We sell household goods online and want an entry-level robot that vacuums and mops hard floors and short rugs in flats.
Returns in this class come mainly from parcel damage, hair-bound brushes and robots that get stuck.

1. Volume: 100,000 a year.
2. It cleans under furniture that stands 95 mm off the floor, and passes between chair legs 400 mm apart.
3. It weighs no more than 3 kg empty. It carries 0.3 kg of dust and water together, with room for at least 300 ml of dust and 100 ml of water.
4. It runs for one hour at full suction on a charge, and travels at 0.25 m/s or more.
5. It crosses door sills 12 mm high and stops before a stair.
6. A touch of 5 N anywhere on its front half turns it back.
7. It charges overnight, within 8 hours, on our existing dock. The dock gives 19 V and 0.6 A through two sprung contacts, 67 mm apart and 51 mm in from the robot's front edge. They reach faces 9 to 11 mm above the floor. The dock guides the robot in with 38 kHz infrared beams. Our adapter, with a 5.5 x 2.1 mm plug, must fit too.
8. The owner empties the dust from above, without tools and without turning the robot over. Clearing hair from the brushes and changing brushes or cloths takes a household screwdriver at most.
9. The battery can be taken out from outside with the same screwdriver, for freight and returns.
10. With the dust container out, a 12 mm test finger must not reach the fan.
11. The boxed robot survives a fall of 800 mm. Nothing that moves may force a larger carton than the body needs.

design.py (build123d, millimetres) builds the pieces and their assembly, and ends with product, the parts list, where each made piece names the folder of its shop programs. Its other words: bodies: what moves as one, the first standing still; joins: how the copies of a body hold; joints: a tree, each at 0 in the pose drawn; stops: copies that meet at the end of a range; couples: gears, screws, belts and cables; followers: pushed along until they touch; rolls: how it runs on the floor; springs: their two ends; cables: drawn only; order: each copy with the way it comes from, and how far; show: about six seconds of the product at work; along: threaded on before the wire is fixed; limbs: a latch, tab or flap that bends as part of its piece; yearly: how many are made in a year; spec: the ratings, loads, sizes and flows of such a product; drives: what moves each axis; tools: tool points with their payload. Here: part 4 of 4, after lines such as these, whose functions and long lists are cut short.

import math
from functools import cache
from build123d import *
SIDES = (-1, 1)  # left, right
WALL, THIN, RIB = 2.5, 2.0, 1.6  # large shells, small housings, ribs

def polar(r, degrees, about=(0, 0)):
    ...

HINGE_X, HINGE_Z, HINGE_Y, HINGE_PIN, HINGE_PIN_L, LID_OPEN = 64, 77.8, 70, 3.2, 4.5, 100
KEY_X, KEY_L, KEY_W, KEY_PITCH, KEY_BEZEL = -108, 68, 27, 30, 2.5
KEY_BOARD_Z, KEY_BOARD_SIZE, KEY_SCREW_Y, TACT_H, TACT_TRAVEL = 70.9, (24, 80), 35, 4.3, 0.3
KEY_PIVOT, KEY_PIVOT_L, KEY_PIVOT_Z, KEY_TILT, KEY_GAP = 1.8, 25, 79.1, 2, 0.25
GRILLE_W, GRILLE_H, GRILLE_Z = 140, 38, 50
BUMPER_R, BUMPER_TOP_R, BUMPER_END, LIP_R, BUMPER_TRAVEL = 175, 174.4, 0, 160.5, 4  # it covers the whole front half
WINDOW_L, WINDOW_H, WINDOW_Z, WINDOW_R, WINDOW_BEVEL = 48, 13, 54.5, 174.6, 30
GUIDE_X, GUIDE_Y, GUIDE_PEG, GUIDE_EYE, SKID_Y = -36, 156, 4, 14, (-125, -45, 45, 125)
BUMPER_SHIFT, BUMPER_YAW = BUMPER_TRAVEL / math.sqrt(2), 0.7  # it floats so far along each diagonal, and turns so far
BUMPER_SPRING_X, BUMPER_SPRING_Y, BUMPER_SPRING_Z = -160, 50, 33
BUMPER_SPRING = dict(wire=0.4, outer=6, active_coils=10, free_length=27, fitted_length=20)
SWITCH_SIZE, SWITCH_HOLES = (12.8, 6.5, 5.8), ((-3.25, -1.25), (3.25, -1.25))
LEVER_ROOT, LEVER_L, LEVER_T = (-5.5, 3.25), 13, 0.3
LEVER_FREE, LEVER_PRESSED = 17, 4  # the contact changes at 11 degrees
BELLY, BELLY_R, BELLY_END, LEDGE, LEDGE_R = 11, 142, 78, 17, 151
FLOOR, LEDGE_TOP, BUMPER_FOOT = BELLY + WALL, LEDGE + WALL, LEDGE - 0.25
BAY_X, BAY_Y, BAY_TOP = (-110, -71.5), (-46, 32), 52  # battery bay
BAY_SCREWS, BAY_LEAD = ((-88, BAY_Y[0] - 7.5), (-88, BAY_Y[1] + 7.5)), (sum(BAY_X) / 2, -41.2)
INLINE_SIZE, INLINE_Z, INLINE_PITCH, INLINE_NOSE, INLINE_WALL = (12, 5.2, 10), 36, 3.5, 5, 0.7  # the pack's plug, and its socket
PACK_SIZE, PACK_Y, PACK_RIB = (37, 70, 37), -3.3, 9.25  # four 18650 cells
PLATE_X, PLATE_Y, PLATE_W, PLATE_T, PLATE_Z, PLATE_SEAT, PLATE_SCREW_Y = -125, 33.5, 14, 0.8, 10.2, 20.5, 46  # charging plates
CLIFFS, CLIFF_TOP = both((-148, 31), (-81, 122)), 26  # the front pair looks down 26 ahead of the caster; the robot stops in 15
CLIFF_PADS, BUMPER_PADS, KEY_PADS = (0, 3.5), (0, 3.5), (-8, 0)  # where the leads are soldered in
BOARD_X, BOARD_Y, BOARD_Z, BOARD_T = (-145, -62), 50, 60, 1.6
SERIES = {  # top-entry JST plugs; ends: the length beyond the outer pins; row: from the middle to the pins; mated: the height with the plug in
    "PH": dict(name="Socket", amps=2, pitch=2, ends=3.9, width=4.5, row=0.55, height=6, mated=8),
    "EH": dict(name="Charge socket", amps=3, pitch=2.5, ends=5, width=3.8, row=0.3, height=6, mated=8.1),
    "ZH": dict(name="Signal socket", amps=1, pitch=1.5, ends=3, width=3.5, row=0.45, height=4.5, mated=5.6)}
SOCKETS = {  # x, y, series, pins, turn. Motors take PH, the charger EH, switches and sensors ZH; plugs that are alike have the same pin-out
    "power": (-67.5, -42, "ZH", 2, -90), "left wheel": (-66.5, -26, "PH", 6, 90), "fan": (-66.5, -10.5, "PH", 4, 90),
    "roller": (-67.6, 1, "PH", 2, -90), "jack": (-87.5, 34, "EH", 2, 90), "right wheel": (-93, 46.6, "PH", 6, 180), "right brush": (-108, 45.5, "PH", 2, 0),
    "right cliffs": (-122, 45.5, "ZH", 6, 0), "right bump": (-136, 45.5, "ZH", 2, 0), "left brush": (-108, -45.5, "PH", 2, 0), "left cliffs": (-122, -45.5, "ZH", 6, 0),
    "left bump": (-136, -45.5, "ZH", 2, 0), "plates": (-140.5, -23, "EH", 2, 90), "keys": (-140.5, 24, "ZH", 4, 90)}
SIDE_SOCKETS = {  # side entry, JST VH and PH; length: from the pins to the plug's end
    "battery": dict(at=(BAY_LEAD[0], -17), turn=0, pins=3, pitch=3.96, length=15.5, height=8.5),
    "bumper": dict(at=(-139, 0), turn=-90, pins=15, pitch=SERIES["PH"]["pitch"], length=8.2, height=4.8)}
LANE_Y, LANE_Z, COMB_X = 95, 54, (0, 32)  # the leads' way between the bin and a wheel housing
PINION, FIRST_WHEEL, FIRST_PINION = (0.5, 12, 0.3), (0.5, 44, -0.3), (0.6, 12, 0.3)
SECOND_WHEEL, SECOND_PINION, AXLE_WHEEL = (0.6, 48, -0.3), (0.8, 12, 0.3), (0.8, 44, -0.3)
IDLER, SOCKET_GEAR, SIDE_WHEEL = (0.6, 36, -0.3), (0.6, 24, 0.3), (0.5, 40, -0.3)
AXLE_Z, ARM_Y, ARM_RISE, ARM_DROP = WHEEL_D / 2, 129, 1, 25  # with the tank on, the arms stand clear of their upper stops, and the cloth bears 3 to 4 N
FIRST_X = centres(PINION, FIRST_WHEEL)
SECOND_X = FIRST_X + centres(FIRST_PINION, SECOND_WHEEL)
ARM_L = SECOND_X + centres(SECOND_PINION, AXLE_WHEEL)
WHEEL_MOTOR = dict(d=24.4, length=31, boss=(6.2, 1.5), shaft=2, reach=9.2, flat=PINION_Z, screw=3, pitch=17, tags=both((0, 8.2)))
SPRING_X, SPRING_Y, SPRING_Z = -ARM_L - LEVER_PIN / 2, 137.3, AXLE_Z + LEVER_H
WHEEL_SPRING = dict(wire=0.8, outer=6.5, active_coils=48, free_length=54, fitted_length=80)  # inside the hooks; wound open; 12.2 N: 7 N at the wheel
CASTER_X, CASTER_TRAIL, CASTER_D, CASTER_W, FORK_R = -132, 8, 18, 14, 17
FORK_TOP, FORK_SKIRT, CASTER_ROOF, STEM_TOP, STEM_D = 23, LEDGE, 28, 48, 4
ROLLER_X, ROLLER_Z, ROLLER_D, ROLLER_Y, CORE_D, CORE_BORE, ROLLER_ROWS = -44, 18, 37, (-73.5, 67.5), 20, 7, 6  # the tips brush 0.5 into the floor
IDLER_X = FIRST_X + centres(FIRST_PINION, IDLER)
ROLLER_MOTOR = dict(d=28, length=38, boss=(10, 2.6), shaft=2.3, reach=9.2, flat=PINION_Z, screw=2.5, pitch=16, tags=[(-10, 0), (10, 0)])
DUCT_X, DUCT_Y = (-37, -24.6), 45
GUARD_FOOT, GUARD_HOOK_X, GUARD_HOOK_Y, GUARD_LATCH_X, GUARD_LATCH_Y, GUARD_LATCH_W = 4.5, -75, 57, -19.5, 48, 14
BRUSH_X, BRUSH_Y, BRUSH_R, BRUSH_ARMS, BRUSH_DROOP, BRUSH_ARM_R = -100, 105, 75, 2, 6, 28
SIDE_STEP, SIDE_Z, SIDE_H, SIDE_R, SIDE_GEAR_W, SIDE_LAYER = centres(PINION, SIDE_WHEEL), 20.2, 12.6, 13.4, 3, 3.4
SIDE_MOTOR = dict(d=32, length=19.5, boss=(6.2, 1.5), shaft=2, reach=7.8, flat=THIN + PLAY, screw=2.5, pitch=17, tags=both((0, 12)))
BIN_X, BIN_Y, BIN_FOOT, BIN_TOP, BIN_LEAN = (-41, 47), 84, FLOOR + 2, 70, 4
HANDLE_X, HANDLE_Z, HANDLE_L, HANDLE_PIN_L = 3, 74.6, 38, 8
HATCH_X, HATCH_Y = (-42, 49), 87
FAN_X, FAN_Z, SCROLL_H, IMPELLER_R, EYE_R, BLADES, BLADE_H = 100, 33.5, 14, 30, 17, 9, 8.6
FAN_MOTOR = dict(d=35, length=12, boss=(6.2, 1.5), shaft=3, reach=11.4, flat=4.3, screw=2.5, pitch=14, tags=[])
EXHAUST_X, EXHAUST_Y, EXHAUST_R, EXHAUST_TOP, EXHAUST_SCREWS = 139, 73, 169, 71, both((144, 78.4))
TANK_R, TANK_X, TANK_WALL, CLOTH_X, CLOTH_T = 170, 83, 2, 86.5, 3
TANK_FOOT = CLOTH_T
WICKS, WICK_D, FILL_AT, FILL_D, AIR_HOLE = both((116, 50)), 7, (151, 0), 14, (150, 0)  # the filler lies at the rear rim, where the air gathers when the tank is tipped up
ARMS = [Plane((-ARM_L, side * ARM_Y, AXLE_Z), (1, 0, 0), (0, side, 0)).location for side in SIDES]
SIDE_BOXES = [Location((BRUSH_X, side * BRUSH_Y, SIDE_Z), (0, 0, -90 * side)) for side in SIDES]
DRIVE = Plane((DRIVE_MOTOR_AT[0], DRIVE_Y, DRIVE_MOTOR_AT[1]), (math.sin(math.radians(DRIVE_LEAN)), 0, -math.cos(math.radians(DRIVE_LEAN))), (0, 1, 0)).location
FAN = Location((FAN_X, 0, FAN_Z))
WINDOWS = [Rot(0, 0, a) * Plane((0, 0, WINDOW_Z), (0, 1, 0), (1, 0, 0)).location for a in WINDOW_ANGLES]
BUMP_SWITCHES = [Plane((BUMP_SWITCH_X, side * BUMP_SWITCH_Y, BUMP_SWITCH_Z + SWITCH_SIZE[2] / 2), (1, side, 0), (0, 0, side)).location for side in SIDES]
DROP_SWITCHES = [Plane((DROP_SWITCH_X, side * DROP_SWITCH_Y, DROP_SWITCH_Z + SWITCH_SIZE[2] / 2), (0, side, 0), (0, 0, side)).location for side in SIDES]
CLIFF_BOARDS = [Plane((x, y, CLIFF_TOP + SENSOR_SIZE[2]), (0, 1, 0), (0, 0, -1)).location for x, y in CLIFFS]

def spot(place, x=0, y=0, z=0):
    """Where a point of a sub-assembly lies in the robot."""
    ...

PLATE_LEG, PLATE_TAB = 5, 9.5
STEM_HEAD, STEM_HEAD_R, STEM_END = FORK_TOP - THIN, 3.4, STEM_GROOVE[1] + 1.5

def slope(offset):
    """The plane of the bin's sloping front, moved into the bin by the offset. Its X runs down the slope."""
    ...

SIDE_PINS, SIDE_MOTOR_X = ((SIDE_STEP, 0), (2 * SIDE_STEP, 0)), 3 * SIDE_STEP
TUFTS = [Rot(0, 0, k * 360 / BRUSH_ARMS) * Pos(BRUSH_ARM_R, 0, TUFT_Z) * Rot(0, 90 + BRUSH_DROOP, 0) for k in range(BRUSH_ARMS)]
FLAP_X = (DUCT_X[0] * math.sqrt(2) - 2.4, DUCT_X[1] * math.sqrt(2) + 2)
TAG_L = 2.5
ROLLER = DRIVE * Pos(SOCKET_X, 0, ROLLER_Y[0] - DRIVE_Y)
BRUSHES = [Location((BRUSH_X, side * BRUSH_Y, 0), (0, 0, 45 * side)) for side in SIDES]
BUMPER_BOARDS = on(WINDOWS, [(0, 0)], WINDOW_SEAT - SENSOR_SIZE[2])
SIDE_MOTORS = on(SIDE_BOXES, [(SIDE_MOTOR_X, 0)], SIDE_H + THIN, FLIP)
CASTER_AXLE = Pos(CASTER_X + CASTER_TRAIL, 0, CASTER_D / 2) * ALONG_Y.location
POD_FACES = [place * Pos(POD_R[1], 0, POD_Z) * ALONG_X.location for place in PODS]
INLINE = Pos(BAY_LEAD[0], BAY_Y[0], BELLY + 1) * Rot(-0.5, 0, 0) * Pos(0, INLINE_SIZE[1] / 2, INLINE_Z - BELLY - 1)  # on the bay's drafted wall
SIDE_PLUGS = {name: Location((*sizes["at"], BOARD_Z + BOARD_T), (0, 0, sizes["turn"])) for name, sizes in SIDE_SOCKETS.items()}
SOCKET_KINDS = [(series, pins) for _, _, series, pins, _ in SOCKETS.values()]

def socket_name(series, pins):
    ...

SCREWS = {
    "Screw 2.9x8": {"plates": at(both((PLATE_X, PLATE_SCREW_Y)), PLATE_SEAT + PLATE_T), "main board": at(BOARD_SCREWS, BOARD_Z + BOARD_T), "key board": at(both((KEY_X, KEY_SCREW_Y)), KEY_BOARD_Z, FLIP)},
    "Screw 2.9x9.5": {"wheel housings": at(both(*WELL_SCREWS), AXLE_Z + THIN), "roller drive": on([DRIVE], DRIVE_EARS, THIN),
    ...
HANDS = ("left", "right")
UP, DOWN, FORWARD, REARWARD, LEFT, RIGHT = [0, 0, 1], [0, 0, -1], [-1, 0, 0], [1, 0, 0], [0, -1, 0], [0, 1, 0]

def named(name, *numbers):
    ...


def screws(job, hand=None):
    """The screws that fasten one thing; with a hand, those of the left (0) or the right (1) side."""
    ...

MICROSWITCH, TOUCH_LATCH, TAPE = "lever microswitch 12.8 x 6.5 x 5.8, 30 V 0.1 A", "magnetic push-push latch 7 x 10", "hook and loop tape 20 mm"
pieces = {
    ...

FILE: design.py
    "Wick": {"bought": "fibre wick in a silicone sleeve, 7 x 4.5", "finish": "white felt", "material": "felt", "grams": 0.2},
    "Hook tape": {"bought": TAPE, "finish": "white fabric", "material": "fabric", "grams": 0.3}, "Loop tape": {"bought": TAPE, "finish": "white fabric", "material": "fabric", "grams": 0.3},
    **{name: {"bought": name.replace("Screw M", "ISO7045 M").replace("Screw", "TAPPING")} for name in SCREWS if name.startswith("Screw")},  # the motors' screws have a locking patch
    "Flat screw 2.9x9.5": {"bought": "countersunk tapping screw ISO 7050, 2.9 x 9.5", "finish": "zinc steel", "material": "steel",
                           "threads": [{"male": True, "d": 2.9, "pitch": -1.1, "from": [0, 0, -1.7], "to": [0, 0, -9.5]}]},
}

bodies = {
    "frame": ["Chassis-1"],
    "bumper": ["Bumper-1", "Bumper strip-1", *named("Window", 1, 2, 3), *named("Bumper board", 1, 2, 3), *screws("strip")],
    "lid": ["Lid-1", "Lid magnet-1"],
    "bin": ["Bin-1", "Bin cover-1", "Cover gasket-1", "Bin flap-1", "Pre-filter-1", "Pleated filter-1", "Filter seal-1", *named("Bin magnet", 3, 4)],
    "handle": ["Bin handle-1", *named("Handle pin", 1, 2)],
    "key": ["Key-1"], "power button": ["Switch button-1"], "home button": ["Switch button-2"],
    "caster fork": ["Caster fork-1", "Caster stem-1", "Caster pin-1", "Caster ring-1"],
    "caster roller": ["Caster roller-1"],
    "roller": ["Socket gear-1", "Bearing inner ring-1", *named("Roller pin", 1, 2), "Roller core-1", "Drive cap-1", "Idle cap-1", "Felt washer-1", *named("Roller flap", 1, 2, 3), *named("Bristle strip", 1, 2, 3)],
    "roller idler": ["Idler gear-1"], "roller first gear": ["First gear-3"], "roller rotor": ["Roller motor rotor-1", "Roller pinion-1"],
    "fan": ["Fan motor rotor-1", "Impeller-1", "Impeller shroud-1", "Impeller clip-1"],
}
joints, couples, stops, springs, drives, followers = [], [], [], [], [], []


def hinge(name, parent, point, axis, **more):
    joints.append({"name": name, "type": "hinge", "on": parent, "moves": name, "at": list(point), "axis": axis, **more})


def gear_train(parent, axis, output, *stages):
    """From the output back to the motor. A stage: body, point on its axis, its copy and gear, and the copy and gear that it meshes with."""
    for name, point, copy, gear, mate, mate_gear in stages:
        hinge(name, parent, point, axis)
        couples.append({"follows": name, "drive": output, "ratio": -mate_gear[1] / gear[1], "between": [copy, mate]})
        output = name


def put(names, way=None, travel=40, **more):
    return {"put": [names] if isinstance(names, str) else names, **({"from": way, "travel": travel} if way else {}), **more}


def group(name, *steps):
    return {"group": name, "steps": list(steps)}


CLIFF_LENSES = named("Cliff lens", *range(1, 2 * len(CLIFFS) + 1))
joins = [  # on the face plate, the pad, the seals, the gasket and the battery's socket, the glue is double-sided tape
    ["Face plate-1", "Top shell-1", "glue"], ["Key panel-1", "Top shell-1", "glue"], ["Grille-1", "Top shell-1", "glue"], ["Push latch-1", "Top shell-1", "glue"], ["Lid magnet-1", "Lid-1", "glue"],
    *([f"Key switch-{k}", "Key board-1", "solder"] for k in (1, 2)),
    *([f"Window-{k}", "Bumper-1", "glue"] for k in (1, 2, 3)), *([f"Bumper board-{k}", f"Window-{k}", "glue"] for k in (1, 2, 3)),
    *([name, "Chassis-1", "glue"] for name in CLIFF_LENSES + named("Cliff board", 1, 2, 3, 4)),
    ["Battery pad-1", "Chassis-1", "glue"], ["Battery socket-1", "Chassis-1", "glue"], ["Battery plug-1", "Battery socket-1", "press"], ["Power switch-1", "Pod-1", "snap"], ["Charging jack-1", "Pod-2", "snap"],
    ["Caster stem-1", "Caster fork-1", "press"], ["Caster pin-1", "Caster fork-1", "press"],
    ["Roller pinion-1", "Roller motor rotor-1", "press"],
    ["Drive cap-1", "Roller core-1", "press"], ["Idle cap-1", "Roller core-1", "press"],
    ["Roller pin-1", "Idle cap-1", "press"], ["Roller bush-1", "Roller bearing-1", "press"], ["Roller pin-2", "Socket gear-1", "press"], ["Roller bush-2", "Roller gear cover-1", "press"],
    ["Bearing outer ring-1", "Roller gear case-1", "press"], ["Bearing inner ring-1", "Socket gear-1", "press"],
    ["Brush guard-1", "Chassis-1", "snap"], ["Guard lip-1", "Brush guard-1", "glue"],
    ["Bin cover-1", "Bin-1", "snap"], ["Cover gasket-1", "Bin cover-1", "glue"], ["Bin flap-1", "Bin-1", "glue"], ["Filter seal-1", "Pleated filter-1", "glue"],
    *(join for k in (1, 2) for join in ([f"Handle pin-{k}", "Bin handle-1", "press"], [f"Bin magnet-{k}", "Chassis-1", "glue"], [f"Bin magnet-{k + 2}", "Bin-1", "glue"])),
    ["Inlet seal-1", "Brush housing-1", "glue"], ["Outlet seal-1", "Inlet hood-1", "glue"],
    ["Impeller-1", "Fan motor rotor-1", "press"], ["Impeller shroud-1", "Impeller-1", "weld"], ["Inlet hood-1", "Fan cover-1", "weld"], ["Tank top-1", "Tank base-1", "weld"],  # ultrasonic; the ridges that melt are left off
    ["Fill plug-1", "Tank top-1", "press"], *([f"Wick-{k}", "Tank base-1", "press"] for k in (1, 2)),
    *(join for k in (1, 2, 3, 4) for join in ([f"Tank magnet-{k}", "Chassis-1", "glue"], [f"Tank magnet-{k + 4}", "Tank top-1", "glue"], [f"Tank magnet-{k + 4}", f"Tank magnet-{k}", "magnet"])),
    *(join for k in (1, 2, 3) for join in ([f"Hook tape-{k}", "Tank base-1", "glue"], [f"Loop tape-{k}", "Mop cloth-1", "sew"])),
]
SOCKET_COPIES = [f"{socket_name(*kind)}-{k + 1}" for kind in sorted(set(SOCKET_KINDS)) for k in range(SOCKET_KINDS.count(kind))]
SOCKET_COPIES += [f"Socket {sizes['pins']}-pin-1" for sizes in SIDE_SOCKETS.values()]
joins += [[name, "Main board-1", "solder"] for name in SOCKET_COPIES]
wheel_steps, side_steps, brush_steps = [], [], []

for i, (hand, side) in enumerate(zip(HANDS, SIDES)):
    n, out, inward, arm = i + 1, [0, side, 0], [0, -side, 0], ARMS[i]
    case, cover, housing = f"Wheel gear case-{n}", f"{hand.title()} gear cover-1", f"{hand.title()} wheel housing-1"
    pins, switch = named("Gear pin", 2 * n - 1, 2 * n), [f"Microswitch-{n + 2}", f"Switch lever-{n + 2}"]
    bodies |= {
        f"{hand} arm": [case, cover, f"Wheel motor-{n}", *pins, *named("Axle bush", n, n + 2), *screws("arms", i), *screws("wheel motors", i)],
        f"{hand} wheel": [f"{name}-{n}" for name in ("Axle", "Axle gear", "Wheel", "Tyre", "E-clip")],
        f"{hand} second gear": [f"Second gear-{n}"], f"{hand} first gear": [f"First gear-{n}"], f"{hand} wheel rotor": [f"Wheel motor rotor-{n}", f"Motor pinion-{n}"]}
    hinge(f"{hand} arm", "frame", spot(arm), RIGHT, range=[-ARM_RISE, ARM_DROP], lifted=True)
    hinge(f"{hand} wheel", f"{hand} arm", spot(arm, ARM_L), LEFT)
    gear_train(f"{hand} arm", LEFT, f"{hand} wheel",
               (f"{hand} second gear", spot(arm, SECOND_X), f"Second gear-{n}", SECOND_PINION, f"Axle gear-{n}", AXLE_WHEEL),
               (f"{hand} first gear", spot(arm, FIRST_X), f"First gear-{n}", FIRST_PINION, f"Second gear-{n}", SECOND_WHEEL),
               (f"{hand} wheel rotor", spot(arm), f"Motor pinion-{n}", PINION, f"First gear-{n}", FIRST_WHEEL))
    # 5 mN m at 4300 rpm, 18.6 at the driver's limit of 1.2 A, through 53.8:1 at 73%
    drives.append({"joint": f"{hand} wheel", "by": [f"Wheel motor-{n}", f"Wheel motor rotor-{n}"], "rated": 0.2, "peak": 0.73, "speed": 480})
    stops += [{"joint": f"{hand} arm", "at": -ARM_RISE, "between": [case, housing]}, {"joint": f"{hand} arm", "at": ARM_DROP, "between": [cover, housing]}]
    springs += [{"copy": f"Wheel spring-{n}", "from": [f"{hand} arm", [SPRING_X, side * SPRING_Y, SPRING_Z]], "to": ["frame", [SPRING_X + WHEEL_SPRING["fitted_length"], side * SPRING_Y, SPRING_Z]]},
                {"copy": f"Bumper spring-{n}", "from": ["bumper", [BUMPER_SPRING_X, side * BUMPER_SPRING_Y, BUMPER_SPRING_Z]],
                 "to": ["frame", [BUMPER_SPRING_X + BUMPER_SPRING["fitted_length"], side * BUMPER_SPRING_Y, BUMPER_SPRING_Z]]}]
    for name, place, lever, pusher in ((f"{hand} bump switch", BUMP_SWITCHES[i], f"Switch lever-{n}", "Bumper-1"), (f"{hand} drop switch", DROP_SWITCHES[i], switch[1], cover)):
        bodies[name] = [lever]
        hinge(name, "frame", spot(place, *LEVER_ROOT), list(Plane(place).z_dir), range=[LEVER_PRESSED - LEVER_FREE, 0])
        followers.append({"joint": name, "between": [lever, pusher], "toward": 1})
    joins += [[f"Motor pinion-{n}", f"Wheel motor rotor-{n}", "press"], [f"Axle bush-{n}", case, "press"], [f"Axle bush-{n + 2}", cover, "press"],
              [f"Axle gear-{n}", f"Axle-{n}", "press"], [f"Tyre-{n}", f"Wheel-{n}", "press"]]
    wheel_steps += [
        group(f"{hand} axle", put(f"Axle-{n}"), put(f"Axle gear-{n}", out, 20)),
        group(f"{hand} cover", put(cover), put(f"Axle bush-{n + 2}", inward, 15)),
        group(f"{hand} tyred wheel", put(f"Wheel-{n}"), put(f"Tyre-{n}", out, 25)),
        group(f"{hand} wheel arm", put(case), put([f"Axle bush-{n}", *pins], out, 20), put([f"Wheel motor-{n}", f"Wheel motor rotor-{n}"], inward), put(screws("wheel motors", i), out, 20),
              put(f"Motor pinion-{n}", out, 20), put(f"First gear-{n}", out, 20), put(f"@{hand} axle", out), put(f"Second gear-{n}", out, 20), put(f"@{hand} cover", out, 25), put(screws("arms", i), out, 15),
              put(f"@{hand} tyred wheel", inward), put(f"E-clip-{n}", path=[[-6, 0, 0], [0, -20 * side, 0]])),
        put(f"@{hand} wheel arm", UP, 80),
        group(f"{hand} housing", put(housing), put(switch, UP, 15), put(screws("drop switches", i), UP, 20)), put(f"@{hand} housing", UP, 60), put(screws("wheel housings", i), UP), put(f"Wheel spring-{n}", UP, 20)]

    box, gears, pins = SIDE_BOXES[i], named("Side gear", 2 * n - 1, 2 * n), named("Short gear pin", 2 * n - 1, 2 * n)
    tufts = named("Bristle tuft", *range(BRUSH_ARMS * i + 1, BRUSH_ARMS * n + 1))
    bodies |= {f"{hand} brush": [f"Brush gear-{n}", f"Side brush-{n}", *tufts, f"Brush washer-{n}", *screws("brushes", i)],
               f"{hand} brush second gear": gears[:1], f"{hand} brush first gear": gears[1:], f"{hand} brush rotor": [f"Side motor rotor-{n}", f"Motor pinion-{n + 2}"]}
    hinge(f"{hand} brush", "frame", spot(box), [0, 0, side])
    gear_train("frame", [0, 0, side], f"{hand} brush",
               (f"{hand} brush second gear", spot(box, SIDE_STEP), gears[0], PINION, f"Brush gear-{n}", SIDE_WHEEL),
               (f"{hand} brush first gear", spot(box, 2 * SIDE_STEP), gears[1], PINION, gears[0], SIDE_WHEEL),
               (f"{hand} brush rotor", spot(box, SIDE_MOTOR_X), f"Motor pinion-{n + 2}", PINION, gears[1], SIDE_WHEEL))
    # 1.2 mN m at 5500 rpm, 6 stalled, through 37:1 at 73%
    drives.append({"joint": f"{hand} brush", "by": [f"Side motor-{n}", f"Side motor rotor-{n}"], "rated": 0.032, "peak": 0.16, "speed": 890})
    joins += [[f"Motor pinion-{n + 2}", f"Side motor rotor-{n}", "press"], *([tuft, f"Side brush-{n}", "press"] for tuft in tufts)]  # a tuft is held by its anchor wire
    side_steps += [
        group(f"{hand} side motor", put(f"Side gear cover-{n}"), put([f"Side motor-{n}", f"Side motor rotor-{n}"], UP, 20), put(screws("side motors", i), DOWN, 20), put(f"Motor pinion-{n + 2}", DOWN, 20)),
        group(f"{hand} side gearbox", put(f"Side gear case-{n}"), put(pins, UP, 20), put(f"Brush gear-{n}", UP, 30), put(gears[0], UP, 20), put(gears[1], UP, 20), put(f"@{hand} side motor", UP, 20)),
        put(f"@{hand} side gearbox", UP, 60), put(screws("side boxes", i), UP)]
    brush_steps += [
        group(f"{hand} side brush", put(f"Side brush-{n}"), *(put(tuft, list(Plane(BRUSHES[i] * place).z_dir), 15) for tuft, place in zip(tufts, TUFTS))),
        put(f"@{hand} side brush", DOWN, 20), put(f"Brush washer-{n}", DOWN, 20), put(screws("brushes", i), DOWN, 20)]

hinge("caster fork", "frame", (CASTER_X, 0, CASTER_ROOF), UP)
hinge("caster roller", "caster fork", spot(CASTER_AXLE), LEFT)
hinge("roller", "frame", spot(ROLLER), LEFT)
gear_train("frame", LEFT, "roller",
           ("roller idler", spot(DRIVE, IDLER_X), "Idler gear-1", IDLER, "Socket gear-1", SOCKET_GEAR),
           ("roller first gear", spot(DRIVE, FIRST_X), "First gear-3", FIRST_PINION, "Idler gear-1", IDLER),
           ("roller rotor", spot(DRIVE), "Roller pinion-1", PINION, "First gear-3", FIRST_WHEEL))
hinge("fan", "frame", spot(FAN), UP)
# The magnetic latch holds the lid shut, and lets go when the lid is pressed 1 degree further; open, the lid leans on its stop
hinge("lid", "frame", (HINGE_X, 0, HINGE_Z), RIGHT, range=[0, LID_OPEN], holds_by="hand")
# Half way in, the bumper also floats 2 mm to either side; two pairs of magnets hold the bin down with 12 N
joints += [{"name": "bumper", "type": "turn-slide", "on": "frame", "moves": "bumper", "at": [GUIDE_X - BUMPER_TRAVEL / 2, 0, LEDGE], "axis": REARWARD, "about": UP,
            "range": {"slide": [0, BUMPER_TRAVEL], "turn": [-BUMPER_YAW, BUMPER_YAW]}, "after": {"bumper.slide": BUMPER_TRAVEL / 2}},
           {"name": "bin", "type": "slide", "on": "frame", "moves": "bin", "at": [HANDLE_X, 0, BIN_FOOT], "axis": UP, "range": [0, 75], "comes_out": True, "holds_by": "hand", "after": {"lid": LID_OPEN}}]
hinge("handle", "bin", (HANDLE_X, 0, HANDLE_Z), RIGHT, range=[0, 180], holds_by="hand", after={"lid": LID_OPEN})
stops += [{"joint": "bumper.slide", "at": end, "between": ["Bumper strip-1", "Chassis-1"]} for end in (0, BUMPER_TRAVEL)]
stops += [{"joint": "lid", "at": 0, "between": ["Lid magnet-1", "Latch plunger-1"]}, {"joint": "lid", "at": LID_OPEN, "between": ["Lid-1", "Chassis-1"]},
          {"joint": "bin", "at": 0, "between": ["Bin-1", "Chassis-1"]}, *({"joint": "handle", "at": end, "between": ["Bin handle-1", "Bin cover-1"]} for end in (0, 180))]
hinge("key", "frame", (KEY_X, 0, KEY_PIVOT_Z), REARWARD, range=[-KEY_TILT, KEY_TILT])
for n, (name, side) in enumerate(zip(("power button", "home button"), SIDES), 1):
    joints.append({"name": name, "type": "slide", "on": "frame", "moves": name, "at": [KEY_X, side * KEY_PITCH / 2, KEY_BOARD_Z + BOARD_T], "axis": UP, "range": [-TACT_TRAVEL, 0]})
    followers.append({"joint": name, "between": [f"Switch button-{n}", "Key-1"], "toward": 1})
    stops.append({"joint": "key", "at": -side * KEY_TILT, "between": ["Key-1", f"Key switch-{n}"]})
drives += [{"joint": "roller", "by": ["Roller motor-1", "Roller motor rotor-1"], "rated": 0.04, "peak": 0.13, "speed": 6950},  # 7.5 mN m at 8500 rpm, 25 at the cut-off of 2 A, through 7.33:1 at 73%
           {"joint": "fan", "by": ["Fan motor-1", "Fan motor rotor-1"], "rated": 0.007, "peak": 0.015, "speed": 90000}]  # direct, 15000 rpm

order = [
    put("Chassis-1"), put(named("Tank magnet", 1, 2, 3, 4), DOWN, 15), put(named("Bin magnet", 1, 2), UP, 60), put(named("Charging plate", 1, 2), UP, 60), put(screws("plates"), UP, 60),
    put(CLIFF_LENSES, UP), put(named("Cliff board", 1, 2, 3, 4), UP),
    group("switch pod", put("Pod-1"), put("Power switch-1", list(Plane(POD_FACES[0]).z_dir), 20)), put("@switch pod", DOWN, 20),
    group("jack pod", put("Pod-2"), put("Charging jack-1", list(Plane(POD_FACES[1]).z_dir), 20)), put("@jack pod", DOWN, 20), put(screws("pods"), UP),
    group("caster", put("Caster fork-1"), put("Caster stem-1", DOWN), put("Caster roller-1", DOWN, 25), put("Caster pin-1", LEFT, 30), put("Caster ring-1", UP, 10)), put("@caster", DOWN, 50),
    *side_steps,
    group("socket", put("Socket gear-1"), put("Roller pin-2", RIGHT, 15)), group("roller cover", put("Roller gear cover-1"), put("Roller bush-2", LEFT, 10)),
    group("roller drive", put("Roller gear case-1"), put(["Bearing inner ring-1", "Bearing outer ring-1"], LEFT, 10), put(named("Short gear pin", 5, 6), RIGHT, 20),
          put(["Roller motor-1", "Roller motor rotor-1"], LEFT, 20), put(screws("roller motor"), RIGHT, 20),
          put("Roller pinion-1", RIGHT, 20), put("First gear-3", RIGHT, 20), put("@socket", RIGHT, 25), put("Idler gear-1", RIGHT, 20), put("@roller cover", RIGHT, 20), put(screws("roller cover"), RIGHT, 15)),
    group("roller unit", put("Brush housing-1"), put("Inlet seal-1", [1, 0, 1], 10), put("@roller drive", RIGHT, 50), put(screws("roller drive"), RIGHT, 25)),
    put("@roller unit", UP, 70), put(screws("brush housing"), DOWN, 20),
    *wheel_steps,
    group("impeller", put("Impeller-1"), put("Impeller shroud-1", UP, 10)),
    group("fan unit", put("Fan scroll-1"), put(named("Fan grommet", 1, 2, 3), DOWN, 10), put(named("Fan eyelet", 1, 2, 3), UP, 20), put(["Fan motor-1", "Fan motor rotor-1"], DOWN, 20), put(screws("fan motor"), UP, 20), 
          put("@impeller", UP, 20), put("Impeller clip-1", path=[[-6, 0, 0], [0, 0, 15]])),
    put("@fan unit", UP), put(screws("fan"), UP),
    group("fan hood", put("Fan cover-1"), put("Inlet hood-1", UP, 10), put("Outlet seal-1", FORWARD, 10)), put("@fan hood", UP), put(screws("fan cover"), UP),
    put("Exhaust duct-1", UP), put(screws("exhaust"), UP),
    put(["Microswitch-1", "Switch lever-1"], UP), put(["Microswitch-2", "Switch lever-2"], UP), put(screws("bump switches"), UP),
    put("Battery socket-1", DOWN, 50),  # its lead goes up through the bay's roof; all leads but the keys' and the bumper's are plugged in while the board lies open
    group("main board", put("Main board-1"), put(SOCKET_COPIES, UP, 10)), put("@main board", UP, 20), put(screws("main board"), UP, 20),
    group("filter", put("Pleated filter-1"), put("Filter seal-1", FORWARD, 10)),
    group("bin top", put("Bin cover-1"), put("Cover gasket-1", DOWN, 25), put("Bin handle-1", UP, 10), put("Handle pin-1", LEFT, 10), put("Handle pin-2", RIGHT, 10)),
    group("dust bin", put("Bin-1"), put(named("Bin magnet", 3, 4), DOWN, 10), put("Bin flap-1", UP, 50), put("@filter", UP, 65), put("Pre-filter-1", UP, 65), put("@bin top", UP, 25)),
    put("@dust bin", UP, 70),
    group("keys", put("Key board-1"), *(put([f"Key switch-{k}", f"Switch button-{k}"], UP, 10) for k in (1, 2))),
    group("lid unit", put("Lid-1"), put("Lid magnet-1", DOWN, 10)),
    group("top", put("Top shell-1"), put("Grille-1", FORWARD, 25), put(["Push latch-1", "Latch plunger-1"], UP, 20), put("@keys", DOWN, 60), put(screws("key board"), DOWN, 60),
          put("@lid unit", UP, 25), put("Face plate-1", UP, 10), put("Key-1", UP, 10), put("Key panel-1", UP, 10)),
    put("@top", UP, 70), put(screws("shell"), DOWN, 65),
    put(named("Bumper spring", 1, 2), FORWARD, 30),
    *(group(f"window {k}", put(f"Window-{k}"), put(f"Bumper board-{k}", list(-Plane(place).z_dir), 10)) for k, place in enumerate(WINDOWS, 1)),
    group("bumper unit", put("Bumper-1"), *(put(f"@window {k}", list(Plane(place).z_dir), 20) for k, place in enumerate(WINDOWS, 1))),
    put("@bumper unit", FORWARD, 160),  # it halts 80 short, where its plug goes in from the front, under the notch in the shell's brow
    put("Bumper strip-1", DOWN, 20), put(screws("strip"), DOWN, 20),
    put("Battery plug-1", DOWN, 50), put("Battery pad-1", DOWN, 50), put("Battery-1", DOWN, 50), put("Battery cover-1", DOWN, 15), put(screws("battery"), DOWN, 20),
    group("idle end", put("Idle cap-1"), put("Roller pin-1", LEFT, 15)), group("bearing block", put("Roller bearing-1"), put("Roller bush-1", RIGHT, 10)),
    group("roller brush", put("Roller core-1"), put("Drive cap-1", RIGHT, 15), put(named("Roller flap", 1, 2, 3) + named("Bristle strip", 1, 2, 3), LEFT, 150), put("@idle end", LEFT, 15),
          put("Felt washer-1", LEFT, 15), put("@bearing block", LEFT, 15)),
    put("@roller brush", path=[[0, -6, 0], [0, 0, -45]]),
    group("guard", put("Brush guard-1"), put("Guard lip-1", DOWN, 10)),
    put("@guard", turn={"at": [GUARD_HOOK_X, 0, BELLY], "axis": RIGHT, "angle": 25}, path=[[2.5, 0, -0.5], [0, 0, -25]]),
    *brush_steps,
    group("tank lid", put("Tank top-1"), put(named("Tank magnet", 5, 6, 7, 8), UP, 10)),
    group("tank", put("Tank base-1"), put(named("Wick", 1, 2), DOWN, 10), put("@tank lid", UP, 10), put("Fill plug-1", UP, 10),
          *(put([f"Hook tape-{k}", f"Loop tape-{k}"], DOWN, 10) for k in (1, 2, 3)), put("Mop cloth-1", DOWN, 10)),
    put("@tank", DOWN, 25),
]


# Supply rails
#   Pack 14.4 V (16.8 V full), 2.4 A running, 7.4 A with every motor at its limit: 15 A plug in the bay, 0.75 mm2 lead, 10 A socket, 8 A fuse,
#     and a 12 A MOSFET whose gate the power switch pulls down.
#   3.3 V, 0.6 A, from an AP63203 step-down converter: controller, radio, gyro, encoders, infrared boards, key lamps.
#   Charger 19 V, 0.6 A, from the dock's plates or the jack: a CN3704 that runs on that supply alone, so it wakes a flat pack and charges with the switch off;
#     0.55 A to 16.8 V within 1%, while the pack's thermistor allows it.
# Drivers and inputs, on keyed sockets of the main board; a lead fits only sockets that have its own pin-out
#   Wheel motors, 0.3 A and 1.3 A stalled: a DRV8870 each, limited to 1.2 A; they brake by shorting. The same plug serves the encoder and the drop switch.
#   Roller motor, 0.65 A, cut off at 2 A; side motors, 0.07 A and 0.4 A stalled, cut off at 0.2 A: a MOSFET, a diode and a shunt that the controller reads, on twin wires.
#   Fan, 1 A and 2 A while it starts, with its own driver: pack voltage, PWM and speed signal in one lead.
#   Drop and bump switches and the keys go to the controller's inputs. Four cliff boards (three wires each) and three bumper boards (five each) have pins of their own.
#     Their receivers stay on 3.3 V while the emitters pulse; only the difference counts as floor, so glare or a broken wire halts the robot.
#   There is no emergency stop: the power switch cuts all drives, and a key, a stall or a wheel that hangs free halts them.
# Soldered leads are relieved by a bead of hot-melt glue; that and the thermistor's wire are left off
WIRE, STRAND, BUNDLE, PACK_WIRE = 1.2, 0.85, 1.8, 2
PLUG_TOP = BOARD_Z + BOARD_T + SERIES["PH"]["mated"]
WIRE_Z, BUNDLE_Z = PLUG_TOP + 3.2 * WIRE, PLUG_TOP + 3.2 * BUNDLE  # where the leads level out over the plugs
RED, DARK, YELLOW = "red plastic", "black plastic", "#d9c02b plastic"
cables = []


def course(d, corners):
    """Straight runs with bends of three diameters' radius: for each end of a run its point, its direction and a direction across it."""
    points = [Vector(c) for c in corners]
    ways = [(b - a).normalized() for a, b in zip(points, points[1:])]
    across = Plane(points[0], z_dir=ways[0]).x_dir
    stations = [(points[0], ways[0], across)]
    for corner, before, after in zip(points[1:], ways, ways[1:]):
        angle = before.get_angle(after)
        reach = 3.1 * d * math.tan(math.radians(angle) / 2)
        stations.append((corner - before * reach, before, across))
        across = across.rotate(Axis((0, 0, 0), before.cross(after)), angle)
        stations.append((corner + after * reach, after, across))
    return [*stations, (points[-1], ways[-1], across)]


def cable(d, finish, stations, start="frame", held=1):
    """start: the body that carries its first stations, as many as are held."""
    return {"d": d, "finish": finish, "through": [[start if k < held else "frame", [round(v, 2) for v in point], [round(v, 3) for v in way]] for k, (point, way, _) in enumerate(stations)]}


def wire(d, finish, *corners):
    cables.append(cable(d, finish, course(d, corners)))


def lead(*corners, **ends):
    """Plus, minus and the signals side by side; several signal wires are drawn as one"""
    for k, finish in enumerate((RED, DARK, YELLOW)):
        shifted = [(point + across.rotate(Axis((0, 0, 0), way), 120 * k) * (BUNDLE - STRAND) / 2, way, across) for point, way, across in course(BUNDLE, corners)]
        cables.append(cable(STRAND, finish, shifted, **ends))


def plug(name, offset=0, level=WIRE_Z):
    """The first two corners of a lead: on its plug, and above it. The offset from the plug's middle counts half pitches."""
    x, y, series, _, turn = SOCKETS[name]
    x, y = polar(offset * SERIES[series]["pitch"] / 2, turn, (x, y))
    return (x, y, BOARD_Z + BOARD_T + SERIES[series]["mated"]), (x, y, level)


def side_plug(name, pin):
    """Where a pin's wire leaves a side-entry plug; pins count from the middle."""
    sizes = SIDE_SOCKETS[name]
    return spot(SIDE_PLUGS[name], pin * sizes["pitch"], -sizes["length"], sizes["height"] / 2)


def into(point, way, length):
    """The last two corners of a lead that reaches a terminal along that way."""
    return tuple(Vector(point) - Vector(way) * length), point


for pole, colour in zip(SIDES, (RED, DARK)):
    start, (x, y, z) = side_plug("battery", pole), spot(INLINE, INLINE_PITCH * pole, 0, INLINE_SIZE[2])
    wire(PACK_WIRE, colour, start, (x, y, start[2]), (x, y, z))
    (x, y, z), loop = spot(INLINE, INLINE_PITCH * pole, pole, -INLINE_SIZE[2]), BAY_LEAD[0] - 10 * pole  # long enough to unplug it with the pack lifted out
    wire(PACK_WIRE, colour, (x, y, z), (x, y, FLOOR + 1), (loop, y, FLOOR + 1), (loop, y, INLINE_Z), (loop, PACK_Y - PACK_SIZE[1] / 2, BAY_TOP - 8))
    x, y, z = spot(DRIVE, *ROLLER_MOTOR["tags"][pole > 0], -ROLLER_MOTOR["length"] - TAG_L)
    wire(WIRE, colour, *plug("roller", pole), (x + 1.5 * (pole > 0), y - 17, WIRE_Z), *into((x, y, z), RIGHT, 8))
    x, y = PLATE_X, pole * (PLATE_Y - PLATE_W / 2)
    rise = (BOARD_X[0] - 4, SOCKETS["plates"][1] + pole)
    wire(WIRE, colour, *plug("plates", pole), (*rise, WIRE_Z), (*rise, 36), (x + 4, -16, 36), (x, y, 36), (x, y, PLATE_Z + PLATE_LEG))
    for side, face, name, d, corner in ((-1, POD_FACES[0], "power", STRAND, (-61.5, -64)), (1, POD_FACES[1], "jack", WIRE, (-92, LANE_Y + 2))):
        x, y, z = spot(face, 2.5 * pole, 1.5, -11.5)
        lane, turn, level = side * (LANE_Y + 2) + 0.7 * pole, corner[0] + 0.7 * pole, WIRE_Z + WIRE * (pole < 0)
        wire(d, colour, *plug(name, side * pole, level), (turn, corner[1], level), (turn, lane, LANE_Z + pole), (HATCH_X[1] + 6, lane, LANE_Z + pole), (x, y, LANE_Z + pole), (x, y, z))

for i, (hand, side) in enumerate(zip(HANDS, SIDES)):
    x, y, z = spot(ARMS[i], -10.5, 0, -WHEEL_MOTOR["length"] - 3.5)
    lead((x, y, z), (x - 17, y, z), (x - 19, y - 3 * side, BUNDLE_Z), *plug(f"{hand} wheel", 0, BUNDLE_Z)[::-1], start=f"{hand} arm")
    (x, y, z), rear_pads = (spot(place, *CLIFF_PADS) for place in CLIFF_BOARDS[2 * i:][:2])
    edge = (BOARD_X[0] - 2.5, y + 3 * side)
    lead(*plug(f"{hand} cliffs", -3, BUNDLE_Z), (*edge, BUNDLE_Z), (*edge, 52), (x, y, 40), (x, y, z))
    lead(*plug(f"{hand} cliffs", 3, BUNDLE_Z), (*rear_pads[:2], BUNDLE_Z), rear_pads)
    for pole, colour in zip(SIDES, (RED, DARK)):
        x, y, z = spot(SIDE_MOTORS[i], *SIDE_MOTOR["tags"][pole * side > 0], -SIDE_MOTOR["length"] - TAG_L)
        wire(WIRE, colour, *plug(f"{hand} brush", pole), (x, y, WIRE_Z), (x, y, z))
        x, y, z = spot(DROP_SWITCHES[i], 5 * pole, -SWITCH_SIZE[1] / 2 - 2)
        level = WIRE_Z + WIRE * (pole < 0)
        wire(WIRE, colour, *plug(f"{hand} wheel", -4 - pole, level), (-72 - pole, side * LANE_Y, level), (x, y, level), (x, y, z + 0.9))
        x, y, z = spot(BUMP_SWITCHES[i], 5 * pole, -SWITCH_SIZE[1] / 2 - 2)
        wire(STRAND, colour, *plug(f"{hand} bump", pole, level), (-116 + pole, side * 72, level), (x, y, level), (x, y, z + 0.9))
    # A side board's lead is glued along the bumper's wall, and then lies in a loop of 130
    (x, y, high), z, low = side_plug("bumper", -5 * side), WINDOW_Z + BUMPER_PADS[1], WINDOW_Z - 8
    along = [(*polar(BUMPER_R - 5.4, 180 - side * a), z) for a in (50, 37.5, 25, 15)]
    loop = [(-166, 19 * side, z - 5), (-153, 19 * side, low + 4), (-150, 53 * side, low + 4), (-150, 53 * side, high), (x - 8, y, high), (x, y, high)]
    lead(spot(BUMPER_BOARDS[2 * i], *BUMPER_PADS, -BUNDLE / 2), *along, *loop, start="bumper", held=2 * len(along))

# The nose board's lead and the keys' lead lie in loops too, so that they can be plugged in before their covers go on
(x, y, z), end = spot(BUMPER_BOARDS[1], *BUMPER_PADS), side_plug("bumper", 0)
low, front, rear = STEM_END + 2.5, end[0] - 7, CASTER_X + 16
lead((x, y, z), (x + 7, y, z), (x + 11, -6, low), (rear, -6, low), (rear, 6, low), (front, 6, low), (front, 0, end[2]), end, start="bumper")
x, z = KEY_X + KEY_PADS[0], KEY_BOARD_Z - BUNDLE / 2
lead(*plug("keys", 0, BUNDLE_Z), (x - 19, 9, BUNDLE_Z), (x - 19, -34, BUNDLE_Z), (x - 7, -34, BUNDLE_Z), (x - 7, KEY_PADS[1], z - 0.6), (x, KEY_PADS[1], z))
y, z = -FAN_MOTOR["d"] / 2, FAN_Z - 2.3
lead((FAN_X, y, z), (FAN_X, y - 16, z), (FAN_X - 28, 14 - LANE_Y, z), (HATCH_X[1] + 4, 2 - LANE_Y, LANE_Z), (-48, 2 - LANE_Y, LANE_Z),
     (-59.5, -60, BUNDLE_Z), (-59.5, -24, BUNDLE_Z), *plug("fan", 0, BUNDLE_Z)[::-1])

CLEANING = ("roller", "left brush", "right brush", "fan")


def sweeping(seconds):
    return {name: turns * 360 * seconds for name, turns in zip(CLEANING, (2, 1, 1, 4))}

product = {
    "name": "Robot vacuum and mop",
    "yearly": 100000,
    "pieces": pieces, "bodies": bodies, "joins": joins, "joints": joints, "stops": stops, "couples": couples, "springs": springs, "drives": drives,
    "followers": followers,
    "limbs": [{"name": "bin flap", "of": "Bin flap-1", "box": [[FLAP_X[0] + 2.4, -DUCT_Y - 3, -1], [FLAP_X[1] + 1, DUCT_Y + 3, 2]], "at": list(spot(slope(THIN).location, FLAP_X[0] + 2.4, 0, 0.5)), "axis": LEFT, "range": [0, 50]}],
    "rolls": {"along": FORWARD, "wheels": [["left wheel", "Tyre-1"], ["right wheel", "Tyre-2"], ["caster roller", "Caster roller-1"]]},
    "tools": [{"on": "Bin-1", "at": [0, 0, BIN_FOOT + THIN], "payload_kg": 0.3}],  # dust and water together; the water lies in the tank
    "cables": cables, "order": order,
    "show": [{"move": {"key": KEY_TILT}, "seconds": 0.15}, {"move": {"key": 0}, "seconds": 0.15},
             {"move": {"roll": 300, "bin flap": 40, **sweeping(2)}, "seconds": 2, "steady": True},
             {"move": {"bumper.slide": BUMPER_TRAVEL}, "seconds": 0.3},
             {"move": {"roll": 270, "bumper.slide": 0, "caster fork": 180, **sweeping(2.4)}, "seconds": 0.4},
             {"move": {"roll": 150, **sweeping(3.2)}, "seconds": 0.8, "steady": True},
             {"move": {"lid": LID_OPEN, "bin flap": 0}, "seconds": 0.8}, {"move": {"handle": 90}, "seconds": 0.4}, {"move": {"bin": 70}, "seconds": 0.8},
             {"move": {"bin": 0}, "seconds": 0.5}, {"move": {"handle": 0}, "seconds": 0.3}, {"move": {"lid": 0}, "seconds": 0.6}],
    "spec": {"size": [350, 350, 82], "grams": 2500, "volts": 14.4, "watts": 35, "run_hours": 1,
             "flows": [{"of": "air", "bar": 0.015, "in": [ROLLER_X + 14, 0, GUARD_FOOT + 1], "out": [EXHAUST_R - 5, 0, GRILLE_Z], "open": {"bin flap": 50}, "bore": 6},
                       {"of": "water", "bar": 0.001, "in": [*FILL_AT, TANK_FOOT + TANK_WALL + 2], "out": [*WICKS[0], TANK_FOOT + TANK_WALL + 3], "bore": 4}]},  # from there the wick draws it into the cloth
}
